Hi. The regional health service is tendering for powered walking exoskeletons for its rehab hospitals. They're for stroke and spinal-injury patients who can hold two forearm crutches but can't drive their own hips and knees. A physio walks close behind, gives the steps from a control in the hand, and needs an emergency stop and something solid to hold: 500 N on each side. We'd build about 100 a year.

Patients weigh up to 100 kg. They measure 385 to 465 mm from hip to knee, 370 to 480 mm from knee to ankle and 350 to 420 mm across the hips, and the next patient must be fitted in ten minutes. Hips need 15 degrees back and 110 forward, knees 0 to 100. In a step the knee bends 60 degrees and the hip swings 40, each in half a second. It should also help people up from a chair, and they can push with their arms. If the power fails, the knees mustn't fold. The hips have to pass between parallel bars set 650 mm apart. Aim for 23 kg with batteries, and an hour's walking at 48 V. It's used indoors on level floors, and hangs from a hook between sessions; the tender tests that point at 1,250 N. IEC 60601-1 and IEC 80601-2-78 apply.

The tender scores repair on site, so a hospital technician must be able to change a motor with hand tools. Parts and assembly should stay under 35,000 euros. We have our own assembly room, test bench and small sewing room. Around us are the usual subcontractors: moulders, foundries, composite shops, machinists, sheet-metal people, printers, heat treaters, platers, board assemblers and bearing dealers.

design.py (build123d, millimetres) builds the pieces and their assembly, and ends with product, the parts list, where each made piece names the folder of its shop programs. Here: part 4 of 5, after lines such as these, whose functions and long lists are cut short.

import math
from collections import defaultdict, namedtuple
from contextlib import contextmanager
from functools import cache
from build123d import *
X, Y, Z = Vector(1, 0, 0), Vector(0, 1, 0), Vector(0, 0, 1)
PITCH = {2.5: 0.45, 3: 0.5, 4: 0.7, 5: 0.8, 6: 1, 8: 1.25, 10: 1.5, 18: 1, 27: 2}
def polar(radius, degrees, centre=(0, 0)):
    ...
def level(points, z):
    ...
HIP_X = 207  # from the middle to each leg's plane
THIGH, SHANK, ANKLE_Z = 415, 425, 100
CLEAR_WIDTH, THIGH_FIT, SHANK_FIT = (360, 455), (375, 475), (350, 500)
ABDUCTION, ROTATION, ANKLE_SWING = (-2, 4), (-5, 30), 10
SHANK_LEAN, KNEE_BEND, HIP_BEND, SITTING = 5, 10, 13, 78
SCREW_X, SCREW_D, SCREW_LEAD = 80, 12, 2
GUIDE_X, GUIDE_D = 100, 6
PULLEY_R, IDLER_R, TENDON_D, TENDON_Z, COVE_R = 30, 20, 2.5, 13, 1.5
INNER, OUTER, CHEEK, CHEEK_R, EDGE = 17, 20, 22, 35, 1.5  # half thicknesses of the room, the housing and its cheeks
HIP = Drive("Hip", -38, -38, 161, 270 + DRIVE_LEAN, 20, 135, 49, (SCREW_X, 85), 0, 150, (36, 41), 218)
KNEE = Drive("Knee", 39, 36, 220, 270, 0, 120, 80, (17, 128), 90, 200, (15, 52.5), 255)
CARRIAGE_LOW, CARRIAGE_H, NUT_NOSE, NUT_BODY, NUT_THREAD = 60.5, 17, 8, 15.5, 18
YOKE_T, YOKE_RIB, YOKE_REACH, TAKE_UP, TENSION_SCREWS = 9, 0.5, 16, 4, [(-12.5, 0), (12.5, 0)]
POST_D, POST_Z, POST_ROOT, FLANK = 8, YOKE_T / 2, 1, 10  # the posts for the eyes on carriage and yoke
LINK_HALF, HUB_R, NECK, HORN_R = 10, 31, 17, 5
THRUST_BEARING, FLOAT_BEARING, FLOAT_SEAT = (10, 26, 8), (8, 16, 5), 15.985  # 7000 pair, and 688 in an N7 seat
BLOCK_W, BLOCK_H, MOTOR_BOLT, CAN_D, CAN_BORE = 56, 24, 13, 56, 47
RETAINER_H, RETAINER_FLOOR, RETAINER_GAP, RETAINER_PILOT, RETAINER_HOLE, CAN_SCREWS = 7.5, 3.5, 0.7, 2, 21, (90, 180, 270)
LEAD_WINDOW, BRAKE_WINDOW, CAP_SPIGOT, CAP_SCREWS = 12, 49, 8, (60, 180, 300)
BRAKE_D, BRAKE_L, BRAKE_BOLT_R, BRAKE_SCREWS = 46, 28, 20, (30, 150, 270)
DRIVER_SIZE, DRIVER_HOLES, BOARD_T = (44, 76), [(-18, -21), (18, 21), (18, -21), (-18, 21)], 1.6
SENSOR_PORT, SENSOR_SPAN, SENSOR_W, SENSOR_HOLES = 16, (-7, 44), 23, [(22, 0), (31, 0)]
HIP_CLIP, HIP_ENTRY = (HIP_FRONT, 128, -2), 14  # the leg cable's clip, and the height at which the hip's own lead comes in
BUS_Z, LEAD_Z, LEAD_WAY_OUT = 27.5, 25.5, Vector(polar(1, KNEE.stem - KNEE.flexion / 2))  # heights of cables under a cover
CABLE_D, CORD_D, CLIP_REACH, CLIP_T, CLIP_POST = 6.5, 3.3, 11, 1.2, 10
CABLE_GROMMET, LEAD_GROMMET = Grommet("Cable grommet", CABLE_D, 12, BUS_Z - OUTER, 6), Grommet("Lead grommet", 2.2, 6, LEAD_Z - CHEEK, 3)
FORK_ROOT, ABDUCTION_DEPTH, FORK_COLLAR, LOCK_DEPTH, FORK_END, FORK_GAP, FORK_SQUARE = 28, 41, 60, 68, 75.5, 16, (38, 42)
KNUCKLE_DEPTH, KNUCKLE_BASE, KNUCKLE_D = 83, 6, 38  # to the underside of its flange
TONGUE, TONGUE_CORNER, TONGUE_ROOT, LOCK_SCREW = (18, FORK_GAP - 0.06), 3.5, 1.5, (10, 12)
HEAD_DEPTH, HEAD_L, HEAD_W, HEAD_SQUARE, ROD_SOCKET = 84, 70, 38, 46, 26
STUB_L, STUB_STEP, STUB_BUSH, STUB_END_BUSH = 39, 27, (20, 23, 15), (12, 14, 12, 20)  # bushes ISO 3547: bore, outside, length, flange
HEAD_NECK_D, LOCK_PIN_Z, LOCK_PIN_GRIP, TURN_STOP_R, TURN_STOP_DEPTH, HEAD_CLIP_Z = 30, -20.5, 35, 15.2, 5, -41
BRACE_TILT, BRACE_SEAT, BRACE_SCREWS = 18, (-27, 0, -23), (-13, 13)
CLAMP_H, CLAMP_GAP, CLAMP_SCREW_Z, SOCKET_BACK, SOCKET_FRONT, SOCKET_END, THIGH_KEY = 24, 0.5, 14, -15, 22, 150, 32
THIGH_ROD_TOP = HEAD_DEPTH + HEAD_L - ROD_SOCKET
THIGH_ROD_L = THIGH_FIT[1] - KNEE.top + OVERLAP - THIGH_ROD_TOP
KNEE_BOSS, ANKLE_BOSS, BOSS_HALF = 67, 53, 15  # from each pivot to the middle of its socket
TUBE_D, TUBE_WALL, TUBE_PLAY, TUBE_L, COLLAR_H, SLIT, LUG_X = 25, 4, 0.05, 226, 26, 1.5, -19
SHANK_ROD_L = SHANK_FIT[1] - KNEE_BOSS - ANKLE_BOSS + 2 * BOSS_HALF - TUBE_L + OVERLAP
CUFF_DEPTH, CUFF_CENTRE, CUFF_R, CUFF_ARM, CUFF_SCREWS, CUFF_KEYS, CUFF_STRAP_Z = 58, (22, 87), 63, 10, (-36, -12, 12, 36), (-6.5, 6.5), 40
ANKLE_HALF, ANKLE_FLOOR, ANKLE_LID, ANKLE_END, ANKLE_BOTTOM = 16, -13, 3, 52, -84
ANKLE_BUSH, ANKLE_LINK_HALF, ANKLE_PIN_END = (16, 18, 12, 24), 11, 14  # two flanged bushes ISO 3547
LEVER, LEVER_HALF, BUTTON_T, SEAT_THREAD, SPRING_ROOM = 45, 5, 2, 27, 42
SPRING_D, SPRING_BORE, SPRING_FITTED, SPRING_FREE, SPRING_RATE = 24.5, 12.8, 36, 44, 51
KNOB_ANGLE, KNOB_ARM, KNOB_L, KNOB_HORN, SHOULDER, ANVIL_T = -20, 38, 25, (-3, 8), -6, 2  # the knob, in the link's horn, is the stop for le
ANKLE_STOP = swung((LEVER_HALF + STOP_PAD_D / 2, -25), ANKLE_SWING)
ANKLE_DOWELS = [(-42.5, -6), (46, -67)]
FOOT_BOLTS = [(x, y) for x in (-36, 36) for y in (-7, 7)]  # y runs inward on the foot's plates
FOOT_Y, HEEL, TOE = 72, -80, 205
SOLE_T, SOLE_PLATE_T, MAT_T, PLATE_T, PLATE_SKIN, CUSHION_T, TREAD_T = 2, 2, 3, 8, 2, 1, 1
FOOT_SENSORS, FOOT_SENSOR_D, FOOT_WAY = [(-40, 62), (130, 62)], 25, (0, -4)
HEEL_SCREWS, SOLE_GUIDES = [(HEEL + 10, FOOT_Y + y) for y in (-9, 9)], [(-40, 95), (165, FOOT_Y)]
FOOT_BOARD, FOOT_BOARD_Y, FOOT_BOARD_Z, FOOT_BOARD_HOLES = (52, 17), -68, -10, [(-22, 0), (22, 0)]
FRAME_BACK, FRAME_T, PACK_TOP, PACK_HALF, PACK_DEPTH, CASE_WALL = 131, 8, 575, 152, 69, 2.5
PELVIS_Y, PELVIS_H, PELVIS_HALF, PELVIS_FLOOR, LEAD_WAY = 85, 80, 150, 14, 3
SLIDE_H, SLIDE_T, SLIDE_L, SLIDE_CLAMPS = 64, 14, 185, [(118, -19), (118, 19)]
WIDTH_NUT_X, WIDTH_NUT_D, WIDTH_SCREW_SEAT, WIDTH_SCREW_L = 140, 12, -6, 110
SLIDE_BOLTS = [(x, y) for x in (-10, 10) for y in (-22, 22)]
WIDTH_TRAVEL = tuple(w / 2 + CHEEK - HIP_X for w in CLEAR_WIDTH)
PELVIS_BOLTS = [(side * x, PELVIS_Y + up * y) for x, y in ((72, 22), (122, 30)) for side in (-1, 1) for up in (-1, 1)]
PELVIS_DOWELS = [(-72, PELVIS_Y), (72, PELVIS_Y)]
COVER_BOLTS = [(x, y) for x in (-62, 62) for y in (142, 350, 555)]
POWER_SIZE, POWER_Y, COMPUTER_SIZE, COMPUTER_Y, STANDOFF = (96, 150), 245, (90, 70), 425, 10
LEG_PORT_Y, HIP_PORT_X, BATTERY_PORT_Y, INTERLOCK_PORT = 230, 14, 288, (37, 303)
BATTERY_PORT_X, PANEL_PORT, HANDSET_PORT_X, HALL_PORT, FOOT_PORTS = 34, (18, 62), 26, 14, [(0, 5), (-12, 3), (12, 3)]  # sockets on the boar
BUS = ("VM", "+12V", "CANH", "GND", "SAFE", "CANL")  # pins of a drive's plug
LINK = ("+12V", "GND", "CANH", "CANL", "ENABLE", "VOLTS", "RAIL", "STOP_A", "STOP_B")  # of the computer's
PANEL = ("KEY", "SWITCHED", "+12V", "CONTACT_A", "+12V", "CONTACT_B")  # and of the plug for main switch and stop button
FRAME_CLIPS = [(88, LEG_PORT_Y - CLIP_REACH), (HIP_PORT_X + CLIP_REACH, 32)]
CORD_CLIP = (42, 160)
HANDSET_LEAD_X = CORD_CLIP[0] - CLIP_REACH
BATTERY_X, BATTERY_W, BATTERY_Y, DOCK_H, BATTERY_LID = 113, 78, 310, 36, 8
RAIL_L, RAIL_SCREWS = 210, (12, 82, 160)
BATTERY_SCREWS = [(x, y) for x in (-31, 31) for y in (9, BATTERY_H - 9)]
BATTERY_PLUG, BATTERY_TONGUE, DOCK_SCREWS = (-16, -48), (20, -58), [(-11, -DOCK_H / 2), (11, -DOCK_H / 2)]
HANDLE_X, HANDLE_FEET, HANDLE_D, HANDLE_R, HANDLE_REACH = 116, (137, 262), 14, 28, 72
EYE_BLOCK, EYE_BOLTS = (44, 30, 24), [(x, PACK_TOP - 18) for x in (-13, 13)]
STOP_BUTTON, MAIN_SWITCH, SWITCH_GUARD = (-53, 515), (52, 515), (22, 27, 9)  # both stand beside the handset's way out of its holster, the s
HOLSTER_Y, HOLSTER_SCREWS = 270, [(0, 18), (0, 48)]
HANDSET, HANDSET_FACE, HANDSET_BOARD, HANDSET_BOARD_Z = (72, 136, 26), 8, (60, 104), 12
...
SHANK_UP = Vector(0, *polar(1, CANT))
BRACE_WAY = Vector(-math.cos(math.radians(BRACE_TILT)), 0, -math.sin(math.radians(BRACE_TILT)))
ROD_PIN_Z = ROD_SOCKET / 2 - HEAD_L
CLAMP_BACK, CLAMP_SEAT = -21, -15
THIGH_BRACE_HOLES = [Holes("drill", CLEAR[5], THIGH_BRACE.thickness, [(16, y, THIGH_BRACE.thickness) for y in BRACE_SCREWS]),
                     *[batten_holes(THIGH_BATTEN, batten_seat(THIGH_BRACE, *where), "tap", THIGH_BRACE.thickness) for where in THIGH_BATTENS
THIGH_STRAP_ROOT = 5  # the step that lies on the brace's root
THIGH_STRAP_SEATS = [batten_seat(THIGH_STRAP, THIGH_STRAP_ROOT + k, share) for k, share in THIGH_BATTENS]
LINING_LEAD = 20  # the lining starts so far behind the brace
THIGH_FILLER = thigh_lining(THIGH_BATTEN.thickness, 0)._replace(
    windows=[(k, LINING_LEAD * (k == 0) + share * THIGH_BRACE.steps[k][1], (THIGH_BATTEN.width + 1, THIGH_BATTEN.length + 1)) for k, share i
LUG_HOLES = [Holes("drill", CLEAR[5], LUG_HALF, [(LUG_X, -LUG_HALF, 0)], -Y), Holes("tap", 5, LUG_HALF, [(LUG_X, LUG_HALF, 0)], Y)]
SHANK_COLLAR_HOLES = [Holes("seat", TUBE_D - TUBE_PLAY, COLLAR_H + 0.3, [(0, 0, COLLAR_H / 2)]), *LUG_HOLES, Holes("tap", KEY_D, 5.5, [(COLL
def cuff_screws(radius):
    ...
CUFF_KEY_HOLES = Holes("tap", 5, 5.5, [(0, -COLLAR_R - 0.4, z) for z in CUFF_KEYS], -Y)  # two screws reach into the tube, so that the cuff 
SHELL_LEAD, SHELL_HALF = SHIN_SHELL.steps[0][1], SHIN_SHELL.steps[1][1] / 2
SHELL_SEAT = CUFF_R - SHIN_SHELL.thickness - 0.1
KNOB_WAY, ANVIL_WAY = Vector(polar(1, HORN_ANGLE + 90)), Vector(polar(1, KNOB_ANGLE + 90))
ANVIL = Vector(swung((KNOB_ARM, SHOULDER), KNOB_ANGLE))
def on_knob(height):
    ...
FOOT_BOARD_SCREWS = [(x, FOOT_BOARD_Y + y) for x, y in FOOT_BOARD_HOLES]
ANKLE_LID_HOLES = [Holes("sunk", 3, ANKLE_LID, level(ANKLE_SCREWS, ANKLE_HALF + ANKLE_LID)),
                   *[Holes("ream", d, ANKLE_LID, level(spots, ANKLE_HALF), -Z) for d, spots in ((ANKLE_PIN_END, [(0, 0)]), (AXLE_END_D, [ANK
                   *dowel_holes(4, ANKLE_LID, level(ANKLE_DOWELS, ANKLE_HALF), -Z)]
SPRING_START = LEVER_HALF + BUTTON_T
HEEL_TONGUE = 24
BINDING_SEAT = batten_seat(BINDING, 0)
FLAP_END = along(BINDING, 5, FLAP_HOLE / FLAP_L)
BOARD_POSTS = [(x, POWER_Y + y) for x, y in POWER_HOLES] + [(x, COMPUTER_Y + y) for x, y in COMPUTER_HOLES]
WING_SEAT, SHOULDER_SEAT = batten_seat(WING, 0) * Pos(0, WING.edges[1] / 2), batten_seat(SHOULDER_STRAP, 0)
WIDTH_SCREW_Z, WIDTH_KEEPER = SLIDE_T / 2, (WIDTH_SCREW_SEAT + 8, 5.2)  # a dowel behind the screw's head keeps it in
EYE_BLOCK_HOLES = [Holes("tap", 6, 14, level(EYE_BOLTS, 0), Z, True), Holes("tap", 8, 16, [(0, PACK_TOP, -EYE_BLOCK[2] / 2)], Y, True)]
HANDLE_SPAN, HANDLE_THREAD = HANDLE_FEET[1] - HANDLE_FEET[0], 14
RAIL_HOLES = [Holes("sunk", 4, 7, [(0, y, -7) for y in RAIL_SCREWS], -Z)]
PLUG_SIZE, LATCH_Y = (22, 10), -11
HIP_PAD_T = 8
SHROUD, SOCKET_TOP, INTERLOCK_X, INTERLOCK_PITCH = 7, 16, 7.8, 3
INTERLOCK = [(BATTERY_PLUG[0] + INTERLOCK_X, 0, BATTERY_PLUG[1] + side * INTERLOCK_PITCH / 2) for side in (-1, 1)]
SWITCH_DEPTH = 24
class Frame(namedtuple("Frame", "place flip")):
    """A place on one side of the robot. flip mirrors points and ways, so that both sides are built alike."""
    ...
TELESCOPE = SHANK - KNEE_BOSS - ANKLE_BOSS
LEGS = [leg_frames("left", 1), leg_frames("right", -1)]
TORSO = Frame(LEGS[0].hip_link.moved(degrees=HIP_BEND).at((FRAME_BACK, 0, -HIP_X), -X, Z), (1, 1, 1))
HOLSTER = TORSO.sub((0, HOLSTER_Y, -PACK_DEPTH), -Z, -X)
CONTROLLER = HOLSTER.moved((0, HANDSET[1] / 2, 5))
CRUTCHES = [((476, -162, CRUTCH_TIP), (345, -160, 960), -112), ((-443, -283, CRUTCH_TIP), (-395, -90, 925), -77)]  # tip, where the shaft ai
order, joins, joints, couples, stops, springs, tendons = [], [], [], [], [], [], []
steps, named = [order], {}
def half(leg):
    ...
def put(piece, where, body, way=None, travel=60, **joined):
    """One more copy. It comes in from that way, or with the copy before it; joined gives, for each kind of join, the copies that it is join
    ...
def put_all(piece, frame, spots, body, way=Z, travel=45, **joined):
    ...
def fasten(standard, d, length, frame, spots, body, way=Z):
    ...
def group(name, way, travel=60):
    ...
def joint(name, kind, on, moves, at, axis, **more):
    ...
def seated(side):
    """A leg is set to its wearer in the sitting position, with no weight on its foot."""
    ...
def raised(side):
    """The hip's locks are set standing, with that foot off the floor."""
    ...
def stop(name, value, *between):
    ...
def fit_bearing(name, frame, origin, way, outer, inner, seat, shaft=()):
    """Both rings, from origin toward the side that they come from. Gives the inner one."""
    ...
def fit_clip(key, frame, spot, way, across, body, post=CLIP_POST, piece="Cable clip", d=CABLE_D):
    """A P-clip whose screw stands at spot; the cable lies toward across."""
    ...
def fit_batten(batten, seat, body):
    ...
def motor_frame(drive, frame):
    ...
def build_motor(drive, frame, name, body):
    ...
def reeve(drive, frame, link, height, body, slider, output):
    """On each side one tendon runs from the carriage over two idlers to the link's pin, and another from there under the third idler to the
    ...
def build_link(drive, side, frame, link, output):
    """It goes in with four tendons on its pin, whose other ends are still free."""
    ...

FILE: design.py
def build_drive(drive, side, frame, link, bend, body, output):
    name, out, up = f"{side} {drive.name.lower()}", frame.way(Z), frame.way(Y)
    slider, spindle, motor = f"{name} carriage", f"{name} screw", motor_frame(drive, frame)
    feed = math.radians(PULLEY_R)  # mm of tendon for each degree
    height = drive.base + CARRIAGE_LOW + (drive.flexion - bend) * feed
    travel = [-drive.extension - bend, drive.flexion - bend]
    joint(name, "hinge", body, output, frame.point(), frame.spin(-Z), range=travel)
    joint(slider, "slide", body, slider, frame.point((SCREW_X, height, 0)), -up, range=[a * feed for a in travel])
    joint(spindle, "hinge", body, spindle, motor.point(), up)

    case = put(f"{drive.name} housing {side}", frame.place, body, out)
    put("Pivot bearing", frame.at(-Z * BEARING_FACE, -Z), body, out, press=case)
    put_all("Dowel 5x10", frame, level(lid_dowels(drive), OUTER - 10), body, press=case)
    pin = put("Axle", frame.at(stop_pin(drive)), body, out)
    put("Stop pad", frame.at(stop_pin(drive)), body, out, glue=pin)
    arm = build_link(drive, side, frame, link, output)
    # The slack tendons are laid along the walls. Each idler goes down where the room is wide, slides sideways into them, and only then gets its axle.
    for k, aside in ((2, (4, 18) if drive is KNEE else (24, 0)), (0, (10, 2)), (1, (12, -12))):
        wheel, spot = f"{name} idler {k + 1}", idlers(drive)[k]
        joint(wheel, "hinge", body, wheel, frame.point(spot), out)
        with group(wheel, {"path": [frame.way(aside), out * 60]}):
            idler = put("Idler", frame.at(spot), wheel, out)
            for way in (Z, -Z):
                put_all("Needle bearing", frame, [Vector(spot) + way * 6.4], wheel, way, press=idler)
        put("Axle", frame.at(spot), body, out)
    # Carriage and yoke take their eyes outside the housing, while they are still apart and the link can be turned for slack.
    slide = frame.sub((SCREW_X, height, 0), Y, X)
    yoke = slide.sub(-Z * TAKE_UP, -Z, X)
    for piece, seat in (("Carriage", slide), ("Tensioner", yoke)):
        with group(f"{name} {piece.lower()}", {"path": [up * -12, out * 60]}):
            head = put(piece, seat.place, slider, up)
            if seat is slide:
                put("Guide bush", slide.at((GUIDE_X - SCREW_X, 0, CARRIAGE_H), -Z), slider, up, press=head)
            for way in (Y, -Y):
                put("Tendon end", seat.at(way * TENDON_Z + Z * POST_Z, way, Z), slider, seat.way(way), 12)
    fasten("ISO4762", 4, 25, yoke, level(TENSION_SCREWS, YOKE_T + YOKE_RIB), slider)  # drawn up through the housing's floor, once the lid is on
    put(f"{drive.name} guide rod", frame.at((GUIDE_X, drive.under, 0), Y), body, up, 220, press=case)
    with group(spindle, up, 240):
        base = put("Motor block", motor.place, body, up)
        rings = [fit_bearing("Thrust bearing", motor, Z * (k * THRUST_BEARING[2] - THRUST_SEAT), Z, body, spindle, base) for k in (0, 1)]
        shaft = put(f"{drive.name} ball screw", motor.place, spindle, -up, 120, press=rings)
        nut = put(f"{drive.name} ball nut", slide.at(Z * CARRIAGE_H), slider)
        put("Locknut", motor.at(-Z * RETAINER_PILOT), spindle, up, 90)
    fit_bearing("Tail bearing", frame, (SCREW_X, drive.under + FLOAT_BEARING[2] + 0.5, 0), -Y, body, spindle, case, shaft)
    with group(f"{name} lid", out, 40):
        cover = put(f"{drive.name} lid {side}", frame.place, body, out)
        put("Pivot bearing", frame.at(Z * BEARING_FACE), body, -out, press=cover)
    fasten("ISO10642", 3, 10, frame, lid_holes(drive)[-2].spots, body)
    build_motor(drive, frame, name, body)
    named[name, "sensor"] = put("Angle board", frame.at(Z * CHEEK, Z, Vector(polar(1, drive.tail))), body, out)
    fasten("ISO7380", 3, 6, frame, level(sensor_screws(drive)[:1], BOARD_TOP), body)
    named[name, "driver"] = put("Driver board", frame.at((*drive.board, CHEEK), Z, X * frame.hand), body, out)
    fasten("ISO7380", 3, 6, frame, level(board_bosses(drive)[:2], BOARD_TOP), body)
    for grommet, entry in cable_entries(drive):
        copy = put(grommet.name, frame.at(entry.offset(-grommet.length / 2).origin, entry.z_dir, entry.x_dir * frame.hand), body, out, glue=cover)
        named[name, grommet] = {"by": copy, "at": frame.point(entry.origin), "along": frame.way(entry.z_dir)}

    reeve(drive, frame, link, height, body, slider, output)
    couples.append({"follows": slider, "drive": name, "ratio": feed, "cable": True})
    couples.append({"follows": spindle, "drive": slider, "ratio": 360 / SCREW_LEAD, "between": [shaft, nut], "unit": True})
    return case, arm


def build_hip(leg):
    side, torso, body = leg.side, half(leg), f"{leg.side} hip drive"
    bar = torso.sub((HIP_X, PELVIS_Y, -PELVIS_FLOOR), -Z, X)
    with group(body, torso.way(X), 220):
        named[side, "hip"], named[side, "hip link"] = build_drive(HIP, side, leg.hip, leg.hip_link, HIP_BEND, body, f"{side} hip link")
        slide = put("Width slide", bar.place, body, bar.way(Z))
        fasten("ISO4762", 6, 20, bar, level(SLIDE_BOLTS, SLIDE_T - 6.5), body)
        fit_clip((side, "hip clip"), leg.hip, HIP_CLIP, -X, Vector(0, *polar(1, 62)), body, 0)
    lead, axis = f"{side} width screw", Vector(WIDTH_SCREW_SEAT, 0, WIDTH_SCREW_Z)
    nut = put("Width nut", bar.at(X * (WIDTH_NUT_X - HIP_X)), "torso", bar.way(Z), 30, glue="Pelvis block-1")
    spindle = fasten("ISO4762", 6, WIDTH_SCREW_L, bar, [axis], lead, X)[0]  # threaded to its head
    put_all("Dowel 4x14", Frame(bar.place, (1, 1, 1)), [(*WIDTH_KEEPER, 0)], body, press=slide)
    joint(lead, "hinge", body, lead, bar.point(axis), bar.way(X), range=[360 * travel / PITCH[6] for travel in WIDTH_TRAVEL])
    couples.append({"follows": f"{side} hip width", "drive": lead, "ratio": PITCH[6] / 360, "between": [nut, spindle]})
    clamps = [(x, PELVIS_Y + y) for x, y in SLIDE_CLAMPS]
    put_all("Washer M8", torso, level(clamps, -PELVIS_FLOOR - SLIDE_T), "torso", -Z)
    bolts = fasten("ISO4762", 8, 25, torso, level(clamps, -PELVIS_FLOOR - SLIDE_T - 1.6), "torso", -Z)
    joints.insert(0, {"name": f"{side} hip width", "type": "slide", "on": "torso", "moves": body, "at": bar.point(), "axis": torso.way(X), "range": WIDTH_TRAVEL,
                      "holds_by": [slide, "Pelvis block-1"]})
    for value, bolt in zip(WIDTH_TRAVEL, bolts[::-1]):
        stop(f"{side} hip width", value, slide, bolt)


def head_frame(leg):
    return leg.knee.sub((0, THIGH - HEAD_DEPTH, 0), Y, Z)


WRAPPED, THREADED, LOCK_PIN_OUT = {"in_place": "wound"}, {"in_place": "threaded"}, LOCK_PIN_GRIP + 9


def build_thigh(leg):
    side, link, head = leg.side, leg.hip_link, head_frame(leg)
    fork, swing, thigh, lock = (f"{side} {word}" for word in ("hip link", "knuckle", "thigh", "rotation lock"))
    stub, up = head.moved(Z * (HEAD_DEPTH - KNUCKLE_DEPTH)), head.way(Z)
    with group(thigh, -up, 60):
        top = put(f"Thigh head {side}", head.place, thigh, up)
        put("Stub end bush", stub.at(-Z * STUB_STEP), thigh, up, press=top)
        put("Stub bush", stub.at(-Z * (2 + STUB_BUSH[2])), thigh, up, press=top)
        with group(swing, up, 60):
            knuckle = put("Knuckle", stub.place, swing, up)
            put("Abduction bush", stub.at((0, -7.5, KNUCKLE_DEPTH - ABDUCTION_DEPTH), Y), swing, stub.way(Y), press=knuckle)
            peg = put("Dowel 4x10", stub.at((-TURN_STOP_R, 0, -4.5)), swing, -up, press=knuckle)
        put("Stub washer", stub.at(-Z * STUB_L, -Z), swing, -up)
        fasten("ISO7380", 5, 10, stub, [-Z * (STUB_L + 2)], swing, -Z)
        pin = put("Lock pin", head.at((HEAD_W / 2, 0, LOCK_PIN_Z), X), lock, head.way(X))
        named[side, "rod"] = put("Thigh rod", head.at(Z * (HEAD_DEPTH - THIGH_ROD_TOP - THIGH_ROD_L), Z, -Y), thigh, -up, glue=top)
        put("Spring pin", head.at((0, -15, ROD_PIN_Z), Y), thigh, head.way(Y), press=top)
        brace = head.sub(Vector(BRACE_SEAT) - Y * 16, BRACE_WAY, Y)
        named[side, "brace"] = put("Thigh brace", brace.place, thigh, brace.way(Z), 20), brace.place
        fasten("ISO7380", 5, 16, brace, THIGH_BRACE_HOLES[0].spots, thigh)
        fit_clip((side, "thigh clip"), head, (HEAD_W / 2, 0, HEAD_CLIP_Z), X, Y, thigh)
    put("Abduction pin", link.at((-16, -ABDUCTION_DEPTH, 0), X), fork, link.way(-X), press=named[side, "hip link"])
    setters = {f"{side} abduction screw {k}": way for k, way in enumerate((Z, -Z), 1)}
    for name, way in setters.items():
        spot = way * TONGUE[0] / 2 - Y * LOCK_DEPTH
        setter = put_all("Abduction screw", link, [spot], name, way, 20)[0]
        joint(name, "screw", fork, name, link.point(spot), link.way(way), pitch=PITCH[LOCK_SCREW[0]], range=[0, 9 * 360], comes_out=True)
    joint(f"{side} abduction", "hinge", fork, swing, link.point(-Y * ABDUCTION_DEPTH), link.spin(-X), range=ABDUCTION,
          after=raised(side) | dict.fromkeys(setters, 720), holds_by=[setter, knuckle])
    joint(f"{side} thigh rotation", "hinge", swing, thigh, head.point(), head.spin(-Z), range=ROTATION, after=raised(side) | {lock: LOCK_PIN_OUT}, holds_by=[pin, knuckle])
    joint(lock, "slide", thigh, lock, head.point(Z * LOCK_PIN_Z), head.way(X), range=[0, LOCK_PIN_OUT], comes_out=True)
    for k in (0, 1):
        stop(f"{side} abduction", ABDUCTION[k], knuckle, named[side, "hip link"])
        stop(f"{side} thigh rotation", ROTATION[k], top, peg)


def build_knee(leg):
    side, frame, body = leg.side, leg.knee, f"{leg.side} knee drive"
    with group(body, frame.way(-Y), 150):
        named[side, "knee"], link = build_drive(KNEE, side, frame, leg.knee_link, KNEE_BEND, body, f"{side} shank")
        build_shank(leg, link)
    key = fasten("ISO4026", 4, 8, frame, [(SOCKET_BACK - 0.4, KNEE.top - THIGH_KEY, 0)], body, -X)[0]
    clamp = put("Thigh clamp", frame.at((0, KNEE.top - CLAMP_H / 2, 0), Y, X), body, frame.way(-X), 30)
    fasten("ISO4762", 5, 25, frame, [(CLAMP_SEAT, y, z) for _, y, z in CLAMP_SCREWS], body, -X)
    travel = [length - THIGH for length in THIGH_FIT]
    joint(f"{side} thigh length", "slide", f"{side} thigh", body, frame.point(Y * KNEE.top), frame.way(-Y), range=travel, after=seated(side), holds_by=[clamp, named[side, "rod"]])
    for value in travel:
        stop(f"{side} thigh length", value, key, named[side, "rod"])


def shank_frame(leg, depth):
    """A place on the shank's axis, that far below the middle of the knee link's socket."""
    return leg.knee_link.sub(-Y * KNEE_BOSS - SHANK_UP * depth, SHANK_UP, X)


def round_shin(leg, radius, degrees, lead=0, z=0):
    ahead = Vector(polar(1, degrees + 90))
    return shank_frame(leg, CUFF_DEPTH).at(Vector(*polar(radius, degrees, CUFF_CENTRE), z) - ahead * lead, -Vector(polar(1, degrees)), ahead)


def build_shank(leg, link):
    side, body = leg.side, f"{leg.side} shank"
    cuff, end = shank_frame(leg, CUFF_DEPTH), shank_frame(leg, TUBE_L - BOSS_HALF)
    down = end.way(-Z)
    tube = named[side, "tube"] = put("Shank tube", end.place, body, down, glue=link)
    fasten("ISO7380", 4, 8, leg.knee_link, [(-NECK, -KNEE_BOSS, 0)], body, -X)
    with group(f"{side} cuff", down, 200):
        put(f"Shin bracket {side}", cuff.place, body, down, clamp=tube)
        named[side, "shell"] = put("Shin shell", round_shin(leg, CUFF_R, -SHELL_HALF, SHELL_LEAD), body, cuff.way(-X), 100)
        for spot, way in cuff_screws(SHELL_SEAT):
            fasten("ISO10642", 3, 10, cuff, [spot], body, -way)
    fasten("ISO7380", 5, 8, cuff, CUFF_KEY_HOLES.spots, body, -Y)
    fasten("ISO4762", 5, 16, cuff, LUG_HOLES[0].spots, body, -Y)
    collar = end.moved(Z * COLLAR_H / 2)
    put("Shank collar", collar.place, body, down, clamp=tube)
    fasten("ISO4762", 5, 16, Frame(collar.place, (1, 1, 1)), LUG_HOLES[0].spots, body, -Y)
    put("Shank rib", end.at(Z * (COLLAR_H + 0.3)), body, end.way(-X), 20, glue=tube)


def foot_frame(leg):
    return leg.ankle.sub(-Y * ANKLE_Z, Y, X)


PLATE_Z = SOLE_T + SOLE_PLATE_T + MAT_T
PLATE_TOP = PLATE_Z + PLATE_T
TREAD_TOP = PLATE_TOP + TREAD_T


def build_foot(leg):
    side, frame, link, floor = leg.side, leg.ankle, leg.ankle_link, foot_frame(leg)
    foot, lower, out, up = f"{side} foot", f"{side} lower shank", leg.ankle.way(Z), Z

    def lying(z, thickness):  # flat pieces serve the left foot turned over
        return floor.at(Z * z) if floor.hand > 0 else floor.at(Z * (z + thickness), -Z)

    with group(foot, link.way(-SHANK_UP), 180):
        case = put(f"Ankle housing {side}", frame.place, foot, out)
        put_all("Dowel 4x10", frame, level(ANKLE_DOWELS, ANKLE_HALF + ANKLE_LID - 10), foot, press=case)
        anvil = put_all("Ankle anvil", frame, [ANVIL], foot, ANVIL_WAY, glue=case)[0]
        with group(lower, out, 60):
            arm = put(f"Ankle link {side}", link.place, lower, out)
            for way in (Z, -Z):
                put_all("Ankle bush", link, [way * ANKLE_BUSH[2]], lower, way, press=arm)
            with group(f"{side} knob", link.way(KNOB_WAY), 15):
                knob = put("Ankle knob", link.at(on_knob(SHOULDER + ANVIL_T + KNOB_L), KNOB_WAY), lower, link.way(KNOB_WAY))
                put("Knob nut", link.at(on_knob(KNOB_HORN[1]), KNOB_WAY), lower, link.way(-KNOB_WAY), 20)
            bar = put("Shank rod", link.at(Y * ANKLE_BOSS + SHANK_UP * (SHANK_ROD_L - BOSS_HALF), -SHANK_UP, X), lower, link.way(SHANK_UP), glue=arm)
            fasten("ISO7380", 4, 8, link, [(-14, ANKLE_BOSS, 0)], lower, -X)
        put("Ankle pin", frame.at(), foot, out, press=case)
        pin = put("Ankle stop", frame.at((*ANKLE_STOP, (ANKLE_HALF + ANKLE_FLOOR) / 2)), foot, out)
        pad = put("Stop pad", frame.at(ANKLE_STOP), foot, out, glue=pin)
        for way in (X, -X):
            start, end = (way * reach - Y * LEVER for reach in (SPRING_START, SPRING_START + SPRING_FITTED))
            put("Spring button", frame.at(start - way * BUTTON_T, way), lower, frame.way(way), 70, press=arm)
            spring = put("Ankle spring", frame.at(start, way), foot, frame.way(way), 70)
            put("Spring seat", frame.at(end, way), foot, frame.way(way))
            springs.append({"copy": spring, "from": [foot, frame.point(end)], "to": [lower, frame.point(start)]})
        named[side, "foot board"] = put("Foot board", frame.at((0, FOOT_BOARD_Y, FOOT_BOARD_Z), Z, X * frame.hand), foot, out)
        fasten("ISO7380", 3, 6, frame, level(FOOT_BOARD_SCREWS, FOOT_BOARD_Z + BOARD_T), foot)
        put("Ankle cushion", lying(PLATE_TOP, CUSHION_T), foot, -up)
        with group(f"{side} footplate", -up, 60):
            plate = named[side, "footplate"] = put(f"Footplate {side}", floor.at(Z * PLATE_Z), foot, up)
            put("Heel bracket", floor.at((HEEL + HEEL_TONGUE, FOOT_Y, PLATE_Z), Z, -X), foot, -up)
            fasten("ISO10642", 4, 8, floor, level(HEEL_SCREWS, PLATE_Z), foot, -Z)
            put("Tread", lying(PLATE_TOP, TREAD_T), foot, up, glue=plate)
            put_all("Dowel 4x8", floor, level(SOLE_GUIDES, SOLE_T + 8.5), foot, -Z, press=plate)
        fasten("ISO7380", 5, 20, floor, level(FOOT_BOLTS, PLATE_Z), foot, -Z)
        mat = put("Sensor mat", lying(PLATE_Z - MAT_T, MAT_T), foot, -up, glue=plate)
        named[side, "sensors"] = put_all("Foot sensor", floor, level(FOOT_SENSORS, PLATE_Z), foot, -Z, glue=plate)
        under = put("Sole plate", lying(SOLE_T, SOLE_PLATE_T), foot, -up, glue=mat)
        put("Sole", lying(0, SOLE_T), foot, -up, glue=under)
    collar = shank_frame(leg, TUBE_L - BOSS_HALF - COLLAR_H / 2)
    key = named[side, "key"] = fasten("ISO7380", 4, 10, collar, SHANK_COLLAR_HOLES[-1].spots, f"{side} shank", X)[0]
    travel = [length - SHANK for length in SHANK_FIT]
    joint(f"{side} shank length", "slide", f"{side} shank", lower, collar.point(), collar.way(-Z), range=travel, after=seated(side), holds_by=[named[side, "tube"], bar])
    joint(f"{side} ankle", "hinge", lower, foot, frame.point(), frame.spin(Z), range=[-ANKLE_SWING, ANKLE_SWING], after=seated(side))
    for value in travel:
        stop(f"{side} shank length", value, bar, key)
    stop(f"{side} ankle", ANKLE_SWING, anvil, knob)
    stop(f"{side} ankle", -ANKLE_SWING, pad, arm)


def laid(strip, k, where):
    """Where a strip starts whose step k starts at that place."""
    return where * stations(strip)[k].inverse()

def close_leg(leg):
    """Covers, pads and straps, once the leg is wired."""
    side, floor = leg.side, foot_frame(leg)
    put(f"Ankle lid {side}", leg.ankle.place, f"{side} foot", leg.ankle.way(Z))
    fasten("ISO10642", 3, 10, leg.ankle, ANKLE_LID_HOLES[0].spots, f"{side} foot")
    for drive, frame in ((HIP, leg.hip), (KNEE, leg.knee)):
        body = f"{side} {drive.name.lower()} drive"
        put(f"{drive.name} cover {side}", frame.place, body, frame.way(Z))
        fasten("ISO7380", 3, 12, frame, level(cover_screws(drive), COVER_SEAT), body)
        plug = put_all("Pivot plug", frame, [-Z * CHEEK], body, -Z, 15, glue=named[side, drive.name.lower()])
        if drive is HIP:
            put("Hip pad", frame.moved(-Z * (CHEEK + 2 + HIP_PAD_T * (frame.hand > 0))).place, body, frame.way(-Z), 20, glue=plug)
    thigh, shank = f"{side} thigh", f"{side} shank"
    start = laid(THIGH_STRAP, THIGH_STRAP_ROOT, named[side, "brace"][1] * Pos(0, 0, THIGH_BRACE.thickness))
    course, lining = [start * station for station in stations(THIGH_STRAP)], Pos(-LINING_LEAD, 0, THIGH_STRAP.thickness)
    loop = put("Thigh strap", start, thigh, WRAPPED)
    put("Thigh loop tape", course[THIGH_STRAP_ROOT + 3] * Pos(0, 0, -TAPE_T), thigh, WRAPPED, sew=loop)
    put("Thigh hook tape", course[1] * Pos(0, 0, THIGH_STRAP.thickness), thigh, WRAPPED, sew=loop)
    for seat in THIGH_STRAP_SEATS:
        fit_batten(THIGH_BATTEN, start * seat, thigh)
    filler = put("Thigh filler", course[THIGH_STRAP_ROOT] * lining, thigh, WRAPPED, glue=loop)
    put("Thigh pad", course[THIGH_STRAP_ROOT] * lining * Pos(0, 0, THIGH_FILLER.thickness), thigh, WRAPPED, glue=filler)
    put("Shin pad", round_shin(leg, CUFF_R - SHIN_SHELL.thickness, -90, 18), shank, WRAPPED, glue=named[side, "shell"])
    for z in (-CUFF_STRAP_Z, CUFF_STRAP_Z):
        loop = put("Shin strap", round_shin(leg, CUFF_R + SHIN_STRAP.thickness, SHIN_STRAP_END + SHIN_STRAP_GAP, 0, z), shank, WRAPPED, glue=named[side, "shell"])
        for edge in (a - b for a, b in zip(SHIN_STRAP.edges, SHIN_EDGING.edges)):
            put("Shin edging", round_shin(leg, CUFF_R + SHIN_STRAP.thickness + CLOTH, SHIN_STRAP_END + SHIN_STRAP_GAP, 0, z + edge), shank, WRAPPED, sew=loop)
        put("Shin loop tape", round_shin(leg, SHIN_TAB_R - TAPE_T, SHIN_LOOPS_FROM, 0, z), shank, WRAPPED, sew=loop)
        tab = put("Shin tab", round_shin(leg, SHIN_TAB_R + SHIN_TAB.thickness, SHIN_TAB_FROM, 20, z), shank, WRAPPED, sew=loop)
        put("Shin hook tape", round_shin(leg, SHIN_TAB_R, SHIN_TAB_FROM, 0, z), shank, WRAPPED, sew=tab)
    foot, ends = f"{side} foot", []
    for sign in (-1, 1):
        start, hand = floor.at((BINDING_X, FOOT_Y + sign * BINDING_TAB, TREAD_TOP), Z, Y * sign), "right" if sign * floor.hand > 0 else "left"
        flap = put(f"Binding {hand}", start, foot, WRAPPED)
        fit_batten(BINDING_BATTEN, start * BINDING_SEAT, foot)
        put(f"Binding pad {hand}", start * stations(BINDING)[2] * Pos(0, 0, BINDING.thickness), foot, WRAPPED, sew=flap)
        ends.append(Frame(start, (1, -sign * floor.hand, 1)).placed(FLAP_END))
    # The toothed strap is screwed to the inner flap; the ratchet on the outer one draws it tight and lets it go.
    ratchet, anchor = Frame(ends[0] * Rot(0, 180, 0), (1, 1, 1)), Frame(ends[1] * Rot(180, 0, 0), (1, 1, 1))
    put("Ratchet buckle", ratchet.place, foot, ratchet.way(Z), 20)
    put("Instep strap", ends[1] * Pos(-FLAP_HOLE, 0, -INSTEP_STRAP.thickness), foot, THREADED)
    put_all("Sleeve nut", anchor, [Z * INSTEP_STRAP.thickness], foot, travel=20)
    for frame in (ratchet, anchor):
        put_all("Binding washer", frame, [-Z * BINDING.thickness], foot, -Z, 12)
        fasten("ISO7380", 4, 8, frame, [-Z * (BINDING.thickness + FLAP_WASHER[2])], foot, -Z)


def battery_frame(leg):
    return TORSO.moved((leg.sign * BATTERY_X, BATTERY_Y, 0))


def build_backpack():
    body, back = "torso", TORSO.way(-Z)
    put("Back frame", TORSO.place, body, back)
    with group("pelvis", back, 60):
        pelvis = put("Pelvis block", TORSO.place, body, back)
        put_all("Dowel 6x20", TORSO, level(PELVIS_DOWELS, -13), body, press=pelvis)
    fasten("ISO10642", 6, 20, TORSO, level(PELVIS_BOLTS, FRAME_T), body)
    put("Eye block", TORSO.place, body, back)
    fasten("ISO10642", 6, 20, TORSO, level(EYE_BOLTS, FRAME_T), body)
    put_all("Hanging eye", TORSO, EYE_BLOCK_HOLES[1].spots, body, Y)
    for leg in LEGS:
        torso, bay = half(leg), battery_frame(leg)
        foot = torso.sub((HANDLE_X, HANDLE_FEET[0], 0), -Z, Y)
        with group(f"{leg.side} handle", back, 40):
            handle = put("Handle", foot.place, body, back)
            put("Handle grip", foot.at((HANDLE_SPAN / 2, 0, HANDLE_REACH), X), body, {"along": handle}, glue=handle)
        fasten("ISO10642", 6, 20, torso, [(HANDLE_X, y, FRAME_T) for y in HANDLE_FEET], body)
        put("Battery rail", bay.place, body, back)
        fasten("ISO10642", 4, 14, bay, RAIL_HOLES[0].spots, body, -Z)
        with group(f"{leg.side} dock", back, 90):
            dock = named[leg.side, "dock"] = put(f"Battery dock {leg.side}", bay.place, body, back)
            put_all("Insert M4", bay, level(DOCK_SCREWS, 0), body, press=dock)
            named[leg.side, "plug"] = put("Battery plug", bay.place, body, bay.way(Y), glue=dock)
        fasten("ISO10642", 4, 14, bay, level(DOCK_SCREWS, FRAME_T), body)
        fit_clip((leg.side, "leg clip"), torso, FRAME_CLIPS[0], -Z, Y, body)
        fit_clip((leg.side, "pelvis clip"), torso, FRAME_CLIPS[1], -Z, -X, body)
    fit_clip("cord clip", TORSO, CORD_CLIP, -Z, -X, body, 0, "Cord clip", CORD_D)
    put_all("Standoff", TORSO, level(BOARD_POSTS, 0), body, -Z)
    for name, y in (("Power board", POWER_Y), ("Computer board", COMPUTER_Y)):
        put(name, TORSO.at((0, y, -STANDOFF), -Z, -X), body, back)
    named["boards"] = fasten("ISO7380", 3, 6, TORSO, level(BOARD_POSTS, -STANDOFF - BOARD_T), body, -Z)[0]


def close_backpack():
    body, back, up = "torso", TORSO.way(-Z), TORSO.way(Y)
    with group("backpack cover", back, 100):
        put("Backpack cover", TORSO.place, body, back)
        for name, spot in (("Stop button", STOP_BUTTON), ("Main switch", MAIN_SWITCH)):
            seat = TORSO.at((*spot, -PACK_DEPTH), -Z)
            put(f"{name} body", seat, body, back)
            put(f"{name} head", seat, body)
            put("Switch nut", seat, body, -back, 90)
        holster = put("Holster", HOLSTER.place, body, back)
        fasten("TAPPING", 2.9, 9.5, HOLSTER, level(HOLSTER_SCREWS, 2.3), body)
    fasten("ISO7380", 4, 10, TORSO, level(COVER_BOLTS, -4), body, -Z)
    handset = "controller"
    with group(handset, up, 80):
        case = put("Controller case", CONTROLLER.place, handset, back)
        card = put("Controller board", CONTROLLER.at(Z * HANDSET_BOARD_Z), handset, back)
        put("Screen", CONTROLLER.at((0, SCREEN_Y, HANDSET_BOARD_Z + BOARD_T)), handset, back, solder=card)
        grip = put("Cord grip", CONTROLLER.at((0, -HANDSET[1] / 2, GRIP_Z), -Y), handset, back)
        named["cord grip"] = hold(CONTROLLER, (0, -HANDSET[1] / 2 - 5, GRIP_Z), Y, by=grip, after=grip)
        put("Controller face", CONTROLLER.place, handset, back)
        fasten("TAPPING", 2.9, 13, CONTROLLER, level(HANDSET_HOLES, 8), handset, -Z)
    joint(handset, "slide", body, handset, CONTROLLER.point(), up, range=[0, 40], comes_out=True, holds_by="hand")
    stop(handset, 0, case, holster)
    for leg in LEGS:
        bay, pack, latch = battery_frame(leg), f"{leg.side} battery", f"{leg.side} battery latch"
        with group(pack, up, 240):
            case = put("Battery case", bay.place, pack, back)
            named[leg.side, "cells"] = put("Cell block", bay.place, pack, back, 80, glue=case)
            named[leg.side, "socket"] = put("Battery socket", bay.place, pack, -up, 40, glue=case)
            put("Battery lid", bay.place, pack, back)
            fasten("TAPPING", 2.9, 13, bay, level(BATTERY_SCREWS, 3.5 - PACK_DEPTH), pack, -Z)
        spot = (BATTERY_TONGUE[0], LATCH_Y, -PACK_DEPTH)
        put_all("Lock pin", bay, [spot], latch, -Z)
        joint(latch, "slide", body, latch, bay.point(spot), back, range=[0, LOCK_PIN_OUT], comes_out=True)
        # A pack stands on its dock, locked by the latch pin; the hand holds it only while it is changed.
        joint(pack, "slide", body, pack, bay.point(), up, range=[0, RAIL_L + 5], comes_out=True, after={latch: LOCK_PIN_OUT}, holds_by="hand")
        stop(pack, 0, case, named[leg.side, "dock"])


def build_harness():
    # Wings and shoulder straps, which hold the trunk, are screwed to the frame under battens.
    body, front = "torso", TORSO.way(Z)
    for name, spots, origin in (("Pad", PILLOWS, (0, 0)), ("Sacral", [(0, SACRAL_Y)], (0, SACRAL_Y))):
        foam = put_all(f"{name} foam", TORSO, level(spots, FRAME_T), body, glue="Back frame-1")
        put("Back pad" if name == "Pad" else "Sacral pad", TORSO.at((*origin, FRAME_T)), body, front, glue=[*foam, "Back frame-1"])
    wings, chests = [], []
    course = [place((SHOULDER_X, SHOULDER_Y, FRAME_T + WEB_T), Z, Y) * station for station in stations(SHOULDER_STRAP)]
    chest = Plane(course[-3] * Pos(CHEST_DROP, 0, -WEB_T) * Rot(180, 0, 0))
    side_bar, lifter_bar = course[-1] * Pos(-SIDE_WEBBING.steps[4][1], 0, 0), course[3] * Pos(LIFTER_BAR, 0, 0)
    piping, over = course[0] * along(SHOULDER_STRAP, 5, LIFTER_SEWN / SHOULDER_STRAP.steps[5][1]) * Pos(0, 0, -PIPING.thickness), Pos(0, 0, -WEB_T)
    wing = Pos(WING_X, WING_Y, FRAME_T)
    middle = TORSO.sub((0, chest.origin.Y, chest.origin.Z), chest.z_dir, X)
    for leg in LEGS:
        sided = half(leg).placed
        wings.append(put(f"Wing {leg.side}", sided(wing), body, WRAPPED))
        fit_batten(WING_BATTEN, sided(wing * WING_SEAT), body)
        shoulder = put(f"Shoulder strap {leg.side}", sided(course[0]), body, WRAPPED)
        # The side webbing draws the shoulder strap's end toward the wing, the load lifter its crown toward the frame.
        # Each is sewn at one end, and runs through a ladder lock that is sewn into the loop of a tab.
        low, top = (put("Ladder lock", sided(bar * Rot(180, 0, 0)), body, -Plane(sided(bar)).z_dir, 20) for bar in (side_bar, lifter_bar))
        put(f"Lock tab {leg.side}", sided(laid(LOCK_TAB, 2, side_bar * over * Pos(-ANCHOR_BAR, 0, 0))), body, THREADED, sew=[shoulder, low])
        put(f"Lifter tab {leg.side}", sided(course[0] * over), body, THREADED, sew=top)
        fit_batten(SHOULDER_BATTEN, sided(course[0] * SHOULDER_SEAT), body)
        put(f"Piping {leg.side}", sided(piping), body, WRAPPED, sew=shoulder)
        for name, strip, bar, sewn in (("Side webbing", SIDE_WEBBING, side_bar, wings[-1]), ("Load lifter", LOAD_LIFTER, lifter_bar, shoulder)):
            put(f"{name} {leg.side}", sided(laid(strip, strip.steps.index(ROUND_BAR) + 1, bar * over)), body, THREADED, sew=sewn)
        edgings = [put(f"{name} edging {leg.side}", sided(course[3] * over * Pos(TAB_TAPER, 0, 0)), body, WRAPPED, sew=shoulder) for name in ("Inner", "Outer")]
        put("Shoulder patch", sided(course[5] * over * Pos(0, 0, -CLOTH)), body, WRAPPED, sew=edgings)
        chests.append(put("Chest strap", middle.at(X * leg.sign * 12, Z, X * leg.sign), body, middle.way(Z), 20, sew=edgings[0]))
    put("Buckle socket", middle.at(Z * CHEST_STRAP.thickness), body, middle.way(Z), 20, sew=chests[1])
    put("Buckle plug", middle.at(Z * CHEST_STRAP.thickness), body, sew=chests[0])
    put("Chest tail", middle.at((22, 0, -CHEST_TAIL.thickness), Z, -X), body, middle.way(-Z), 20, sew=chests[0])
    # It opens in front: the flap laps over the band on hook and loop tape, and three buckled straps close over both.
    belly = TORSO.moved((0, BELLY_Y, BELLY_START + BELLY_LEG + BELLY_R + BELLY_T))
    band = put("Belly band", TORSO.at((-BELLY_HALF - BELLY_T, BELLY_Y, BELLY_START), X, Z), body, WRAPPED, sew=wings[1])
    put("Loop tape", belly.place, body, front, 20, sew=band)
    flap = put("Belly flap", TORSO.at((BELLY_HALF + BELLY_T, BELLY_Y, BELLY_START), -X, Z), body, WRAPPED, sew=wings[0])
    put("Hook tape", belly.at(Z * BELLY_TAPE[2]), body, WRAPPED, sew=flap)
    for y in BELLY_STRAPS:
        seat = belly.moved((0, y, BELLY_LAP))
        put("Belly buckle", seat.place, body, front, 20)
        put("Belly buckle plug", seat.place, body)
        for sign, under in ((-1, band), (1, flap)):
            start = TORSO.at((sign * (BELLY_HALF + BELLY_T + WEB_T), BELLY_Y + y, BELLY_START), X * -sign, Z)
            belt = put("Belly strap", start, body, THREADED, sew=under)
            put("Pull loop", start * batten_seat(BELLY_STRAP, len(BELLY_STRAP.steps) - 1, 0), body, front, 20, sew=belt)


def build():
    build_backpack()
    for leg in LEGS:
        build_hip(leg)
        build_thigh(leg)
        build_knee(leg)
        build_foot(leg)
    for leg in LEGS:
        close_leg(leg)
    close_backpack()
    build_harness()
    for tip, aim, bearing in CRUTCHES:
        shaft = (Vector(aim) - Vector(tip)).normalized()
        put("Crutch", place(tip, shaft, Vector(polar(1, bearing + 90)).cross(shaft)), "torso", X * math.copysign(1, tip[0]), 100)


# ================================================================ wiring
# free lengths of the runs
CUT = {"link": 75, "switches": 135, "main switch": 145, "stop button": 115, "cord, plug": 56, "cord, inside": 185, "cord, outside": 1150, "cord, handset": 25.5, "pack": 62, "left dock": 85, "right dock": 120,
       "pack bridge": 25, "left interlock": 100, "right interlock": 120,
       "Hip phases": 70, "left hip halls": 85, "right hip halls": 85, "Hip angle": 55,
       "Knee phases": 130, "left knee halls": 125, "right knee halls": 140, "Knee angle": 45, "brake, can": 27, "left knee brake": 150, "right knee brake": 135,
       "hip cable, backpack": 135, "hip cable, loop": 335, "hip cable, cover": 42,
       "leg cable, backpack": 31.5, "leg cable, width": 240, "leg cable, hip": 275, "leg cable, thigh": 395, "leg cable, cover": 14.5,
       "foot lead, cover": 130, "foot lead, knee": 60, "foot lead, shank": 550, "foot lead, ankle": 120, "heel cell": 39, "toe cell": 104, "cell, ankle": 72}
COLOURS = ("black", "red", "white", "yellow", "green", "blue", "orange", "violet", "grey")
SENSOR_BUS = ("GND", "+3V3", "SDA", "SCL")


def terminal(copy, by, frame, at, out, row, **more):
    return {"on": copy, "by": by, "at": frame.point(at), "out": frame.way(out), "row": frame.way(row), **more}


def socket(copy, ref, **more):
    return {"board": copy, "ref": ref, **more}


def hold(frame, at, along, **how):
    return {**how, "at": frame.point(at), "along": frame.way(along)}


def led(frame, *points):
    return [frame.point(point) for point in points]


def signals(start, end, nets, size="AWG30 PTFE", amps=0.02):
    return [[net, f"{start}.{k}", f"{end}.{k}", f"{size} {colour}", amps] for k, (net, colour) in enumerate(zip(nets, COLOURS), 1)]


def sensor_port(name, frame, toward):
    """The driver's sensor socket on that side, and its nets as they run to a sensor's board."""
    ref, port = ("J3", "B") if toward * frame.hand > 0 else ("J2", "A")
    return socket(named[name, "driver"], ref, keyed="either port takes either sensor"), [*SENSOR_BUS[:2], *[f"{net}_{port}>{net}" for net in SENSOR_BUS[2:]]]


def drive_leads(drive, side, frame):
    name, motor, (x, y) = f"{side} {drive.name.lower()}", motor_frame(drive, frame), drive.board
    card, winding, after = named[name, "driver"], named[name, "winding"], named[name, CABLE_GROMMET]["by"]

    def duct(lane):
        """From the can down the motor block's groove to the driver's upper edge."""
        down = [(SCREW_X + lane, drive.top + BLOCK_H, 30.5), (SCREW_X + lane, drive.top + 4, 27)]
        return led(frame, *down, *([(58 + 0.7 * lane, 192 - 0.7 * lane, 27), (37 + 0.4 * lane, 182 - 1.1 * lane, 27)] if drive is KNEE else []))

    ends = {"phases": terminal(winding, "lead", motor, (21, 0, LEAD_WINDOW + 1.5), X, Y, pitch=2.1), "halls": terminal(winding, "lead", motor, (21, 0, LEAD_WINDOW - 2), X, Y, pitch=0.8),
            "bridge": socket(card, "J4"), "hall port": socket(card, "J5")}
    runs = [["phases", CUT[f"{drive.name} phases"], *duct(0), "bridge"], ["halls", CUT[f"{name} halls"], *duct(-6 * frame.hand), "hall port"]]
    wires = [[net, f"phases.{k}", f"bridge.{k}", f"AWG20 silicone {colour}", 4.4] for k, (net, colour) in enumerate(zip("UVW", COLOURS), 1)]
    wires += signals("halls", "hall port", ("GND", "+3V3", "HALL_U", "HALL_V", "HALL_W", "NTC"))
    yield {"name": f"{name} motor leads", "after": after, "ends": ends, "runs": runs, "wires": wires}
    if drive is KNEE:
        yield {"name": f"{name} brake leads", "after": after,
               "ends": {"coil": terminal(named[name, "brake"], "lead", motor, (BRAKE_D / 2, 0, BRAKE_WINDOW), X, Y, pitch=1.2), "switch": socket(card, "J6")},
               "holds": {"can": hold(frame, (SCREW_X + 6 * frame.hand, drive.top + BLOCK_H + 27, 28.3), Y, by="tape", on=named[name, "can"])},
               "runs": [["coil", CUT["brake, can"], "can", CUT[f"{name} brake"], *duct(6 * frame.hand), "switch"]],
               "wires": signals("coil", "switch", ("FEED", "BRAKE"), "AWG26 PTFE", 0.3)}
    port, nets = sensor_port(name, frame, -1)
    yield {"name": f"{name} angle lead", "after": after, "ends": {"port": port, "sensor": socket(named[name, "sensor"], "J1")},
           "runs": [["port", CUT[f"{drive.name} angle"], frame.point((x - SENSOR_PORT - 1, y - 62, LEAD_Z)), "sensor"]], "wires": signals("port", "sensor", nets)}


def bus_cable(name, ref, driver, after, holds, run):
    sizes = {"VM": ("red 0.75 mm2", 2.4), "+12V": ("orange", 0.05), "CANH": ("yellow", 0.02), "CANL": ("green", 0.02), "SAFE": ("blue", 0.02), "GND": ("black 0.75 mm2", 2.5)}
    cores = [[f"VM{ref[1]}>VM" if net == "VM" else net, str(k), str(k), *sizes[net]] for k, net in enumerate(BUS, 1)]
    return {"name": name, "after": after, "ends": {"power": socket("Power board-1", ref, keyed="all four ports are alike"), "driver": socket(driver, "J1")}, "holds": holds,
            "runs": [["power", *run, "driver"]], "cables": [{"kind": "6x0.25 twisted-pair robot cable", "d": CABLE_D, "from": "power", "to": "driver", "cores": cores}]}


def leg_cables(leg):
    side, torso, hip, knee = leg.side, half(leg), f"{leg.side} hip", f"{leg.side} knee"
    yield bus_cable(f"{hip} cable", "J3" if leg.sign > 0 else "J4", named[hip, "driver"], named[side, "key"], {"clip": named[side, "pelvis clip"], "grommet": named[hip, CABLE_GROMMET]},
                    [CUT["hip cable, backpack"], "clip", CUT["hip cable, loop"], *led(torso, (50, -18, -28), (130, -28, -55), (205, -22, -55), (236, -15, -14)), "grommet",
                     CUT["hip cable, cover"]])
    yield bus_cable(f"{side} leg cable", "J1" if leg.sign > 0 else "J2", named[knee, "driver"], named[side, "key"],
                    {"back": named[side, "leg clip"], "hip": named[side, "hip clip"], "thigh": named[side, "thigh clip"], "grommet": named[knee, CABLE_GROMMET]},
                    [CUT["leg cable, backpack"], "back", CUT["leg cable, width"], *led(torso, (140, 238, -8), (168, 228, 38), (190, 175, 58)), "hip",
                     CUT["leg cable, hip"], *led(leg.hip, (4, 62, 28), (-32, -2, 36), (-24, -70, 34)), "thigh",
                     CUT["leg cable, thigh"], *led(leg.knee, (30, 225, 42), (72, 160, 41), (92, 85, 34), (72, 26, 32), (30, 26, 29)), "grommet", CUT["leg cable, cover"]])


def foot_leads(leg):
    side, knee, card, floor = leg.side, f"{leg.side} knee", named[leg.side, "foot board"], foot_frame(leg)
    port, nets = sensor_port(knee, leg.knee, 1)
    coil = led(shank_frame(leg, 0), *[(*polar(4.4, 90 * k), -TELESCOPE * k / 64) for k in range(65)])
    yield {"name": f"{side} foot lead", "after": named[side, "key"], "ends": {"port": port, "foot": socket(card, "J1", keyed="marked by colour")},
           "holds": {"cover": named[knee, LEAD_GROMMET], "knee": hold(leg.knee_link, (-5.7, -46, 13), Y, tie=f"Knee link {side}-1"),
                     "ankle": hold(leg.ankle_link, (5, 28, 6), Y, tie=f"Ankle link {side}-1")},
           "runs": [["port", CUT["foot lead, cover"], *led(leg.knee, (28, 77, 22), (17, 74, 21.7), (7, 64, 24), (8, 40, LEAD_Z), (7, 10, LEAD_Z), (-4, -3, 26.5)), "cover"],
                    {"via": ["cover", CUT["foot lead, knee"], *led(leg.knee, (-22, -24, 28), (-14, -39, 22)), "knee"], "cover": "sleeve"},
                    ["knee", CUT["foot lead, shank"], *coil, "ankle", CUT["foot lead, ankle"], *led(leg.ankle, (6, 22.5, 12.5), (12, 15, 13.5), (15, -5, 13.5), (4, -22, 13.5), (0, -50, 13.5)), "foot"]],
           "wires": signals("port", "foot", nets)}
    for cell, spot, toward in zip(named[side, "sensors"], FOOT_SENSORS, (-1, 1)):
        way, (ref, bridge) = (Vector(FOOT_WAY) - Vector(spot)).normalized(), ("J3", "B") if toward * leg.ankle.hand > 0 else ("J2", "A")
        z = PLATE_Z - MAT_T / 2
        yield {"name": f"{side} {'toe' if toward > 0 else 'heel'} cell leads", "after": cell,
               "ends": {"cell": terminal(cell, "lead", floor, Vector(*spot, z) + way * FOOT_SENSOR_D / 2, way, Z.cross(way), pitch=0.8), "foot": socket(card, ref, keyed="marked by colour")},
               "holds": {"plate": hold(floor, Vector(*FOOT_WAY, PLATE_Z - 0.9) - way * 35, way, by="tape", on=f"Footplate {side}-1")},
               "runs": [["cell", CUT["toe cell" if toward > 0 else "heel cell"], "plate", CUT["cell, ankle"], floor.point(Vector(*FOOT_WAY, z) - way * 8),
                         *led(leg.ankle, (2 * toward, ANKLE_BOTTOM, 4), (3 * toward, -76, 5), (9 * toward, -69, 6)), "foot"]],
               "wires": signals("cell", "foot", ("GND", "+3V3", f"{bridge}_P", f"{bridge}_N"), amps=0.004)}


def battery_leads(leg):
    side, bay, (x, z), pack = leg.side, battery_frame(leg), BATTERY_PLUG, 1 if leg.sign > 0 else 2
    yield {"name": f"{side} pack leads", "after": named[side, "socket"],
           "ends": {"cells": terminal(named[side, "cells"], "lead", bay, (x + 10, 75, -51.5), -Y, X, pitch=8), "socket": terminal(named[side, "socket"], "solder", bay, (x, SOCKET_TOP, z), Y, X, pitch=8)},
           "runs": [["cells", CUT["pack"], bay.point((x + 5, 45, -53)), "socket"]], "wires": signals("cells", "socket", ("GND", f"PACK{pack}"), "AWG14 silicone", 10)}
    cups = {name: terminal(named[side, "socket"], "solder", bay, Vector(spot) + Y * SOCKET_TOP, Y, Z) for name, spot in zip(("loop", "seated"), INTERLOCK)}
    yield {"name": f"{side} pack bridge", "after": named[side, "socket"], "ends": cups, "runs": [["loop", CUT["pack bridge"], "seated"]],
           "wires": [[f"LOOP{pack}>SEATED{pack}", "loop.1", "seated.1", "AWG26 PTFE white", 0.001]]}
    yield {"name": f"{side} dock leads", "after": named["boards"],
           "ends": {"dock": terminal(named[side, "plug"], "lead", bay, (x, -9, z), -Y, X, pitch=8), "power": socket("Power board-1", f"J{4 + pack}", keyed="both ports are alike")},
           "runs": [["dock", CUT[f"{side} dock"], *led(half(leg), (74, BATTERY_PORT_Y - 2, -47), (50, BATTERY_PORT_Y, -55)), "power"]],
           "wires": signals("dock", "power", ("GND", f"PACK{pack}"), "AWG14 silicone", 10)}
    yield {"name": f"{side} dock interlock", "after": named["boards"],
           "ends": {"dock": terminal(named[side, "plug"], "lead", bay, (x + INTERLOCK_X, -9, z), -Y, Z, pitch=INTERLOCK_PITCH),
                    "power": socket("Power board-1", f"J{8 + pack}", keyed="it reaches only its own side")},
           "runs": [["dock", CUT[f"{side} interlock"], *led(half(leg), (74, BATTERY_PORT_Y + 2, -36), (50, INTERLOCK_PORT[1], -40)), "power"]],
           "wires": signals("dock", "power", (f"LOOP{pack}", f"SEATED{pack}"), "AWG26 PTFE", 0.001)}

def backpack_leads():
    after, depth = named["boards"], SWITCH_DEPTH - PACK_DEPTH
    yield {"name": "computer link", "after": after, "ends": {"power": socket("Power board-1", "J7", keyed="fits either way round"),
                                                             "computer": socket("Computer board-1", "J1")},
           "runs": [["power", CUT["link"], TORSO.point((0, 355, -24)), "computer"]],
           "wires": [[net, f"power.{k}", f"computer.{len(LINK) + 1 - k}", f"AWG26 PTFE {colour}", 0.1] for k, (net, colour) in enumerate(zip(LINK, ("red", "black", *COLOURS[2:])), 1)]}
    yield {"name": "switch leads", "after": after,
           "ends": {"power": socket("Power board-1", "J8"), "main": terminal("Main switch body-1", "solder", TORSO, (*MAIN_SWITCH, depth), Z, X, pitch=6),
                    "stop": terminal("Stop button body-1", "solder", TORSO, (*STOP_BUTTON, depth), Z, X, pitch=3.5)},
           "holds": {"fork": hold(TORSO, (-24, 425, -34), Y)},
           "runs": [{"via": ["power", CUT["switches"], TORSO.point((-24, 350, -44)), "fork"], "cover": "braid"}, ["fork", CUT["main switch"], "main"],
                    ["fork", CUT["stop button"], TORSO.point((-44, 485, -24)), "stop"]],
           "wires": [[net, f"power.{k}", end, f"AWG24 silicone {colour}", 0.15]
                     for k, (net, end, colour) in enumerate(zip(PANEL, ("main.1", "main.2", "stop.1", "stop.2", "stop.3", "stop.4"), COLOURS[1:]), 1)]}
    # the cord hangs in two loops, and lets the handset go a metre from the backpack
    hank = [(*polar(HANK_R, -30 * k, HANK_CENTRE), -PACK_DEPTH - 6 - k / 2) for k in range(2, 30)]
    yield {"name": "controller cord", "after": after, "ends": {"computer": socket("Computer board-1", "J2"), "hand": socket("Controller board-1", "J1", after="Cord grip-1")},
           "holds": {"tape": hold(TORSO, (HANDSET_PORT_X, 335, -CORD_D / 2), Y, by="tape", on="Back frame-1"), "clip": named["cord clip"], "grip": named["cord grip"]},
           "runs": [["computer", CUT["cord, plug"], "tape", CUT["cord, inside"], TORSO.point((20, 250, -3)), "clip",
                     CUT["cord, outside"], *led(TORSO, (HANDSET_LEAD_X, 128, -36), (34, 95, -60), *hank, (0, 225, -91)), "grip", CUT["cord, handset"], "hand"]],
           "cables": [{"kind": "4x0.08 robot cable", "d": CORD_D, "from": "computer", "to": "hand",
                       "cores": [[net, str(k), str(k), colour, 0.05] for k, (net, colour) in enumerate(zip(("GND", "+3V3", "TO_HAND", "FROM_HAND"), COLOURS), 1)]}]}


def harnesses():
    groups = [backpack_leads()]
    for leg in LEGS:
        groups += [drive_leads(HIP, leg.side, leg.hip), drive_leads(KNEE, leg.side, leg.knee), leg_cables(leg), foot_leads(leg), battery_leads(leg)]
    return [harness for leads in groups for harness in leads]

# ================================================================ list of pieces
BLACK, SHELL, NYLON, WEBBING = "black anodised", "#303236 plastic", "#28292c fabric", "#3a3a3c fabric"


def handed(*names):
    return [f"{name} {leg.side}" for name in names for leg in LEGS]
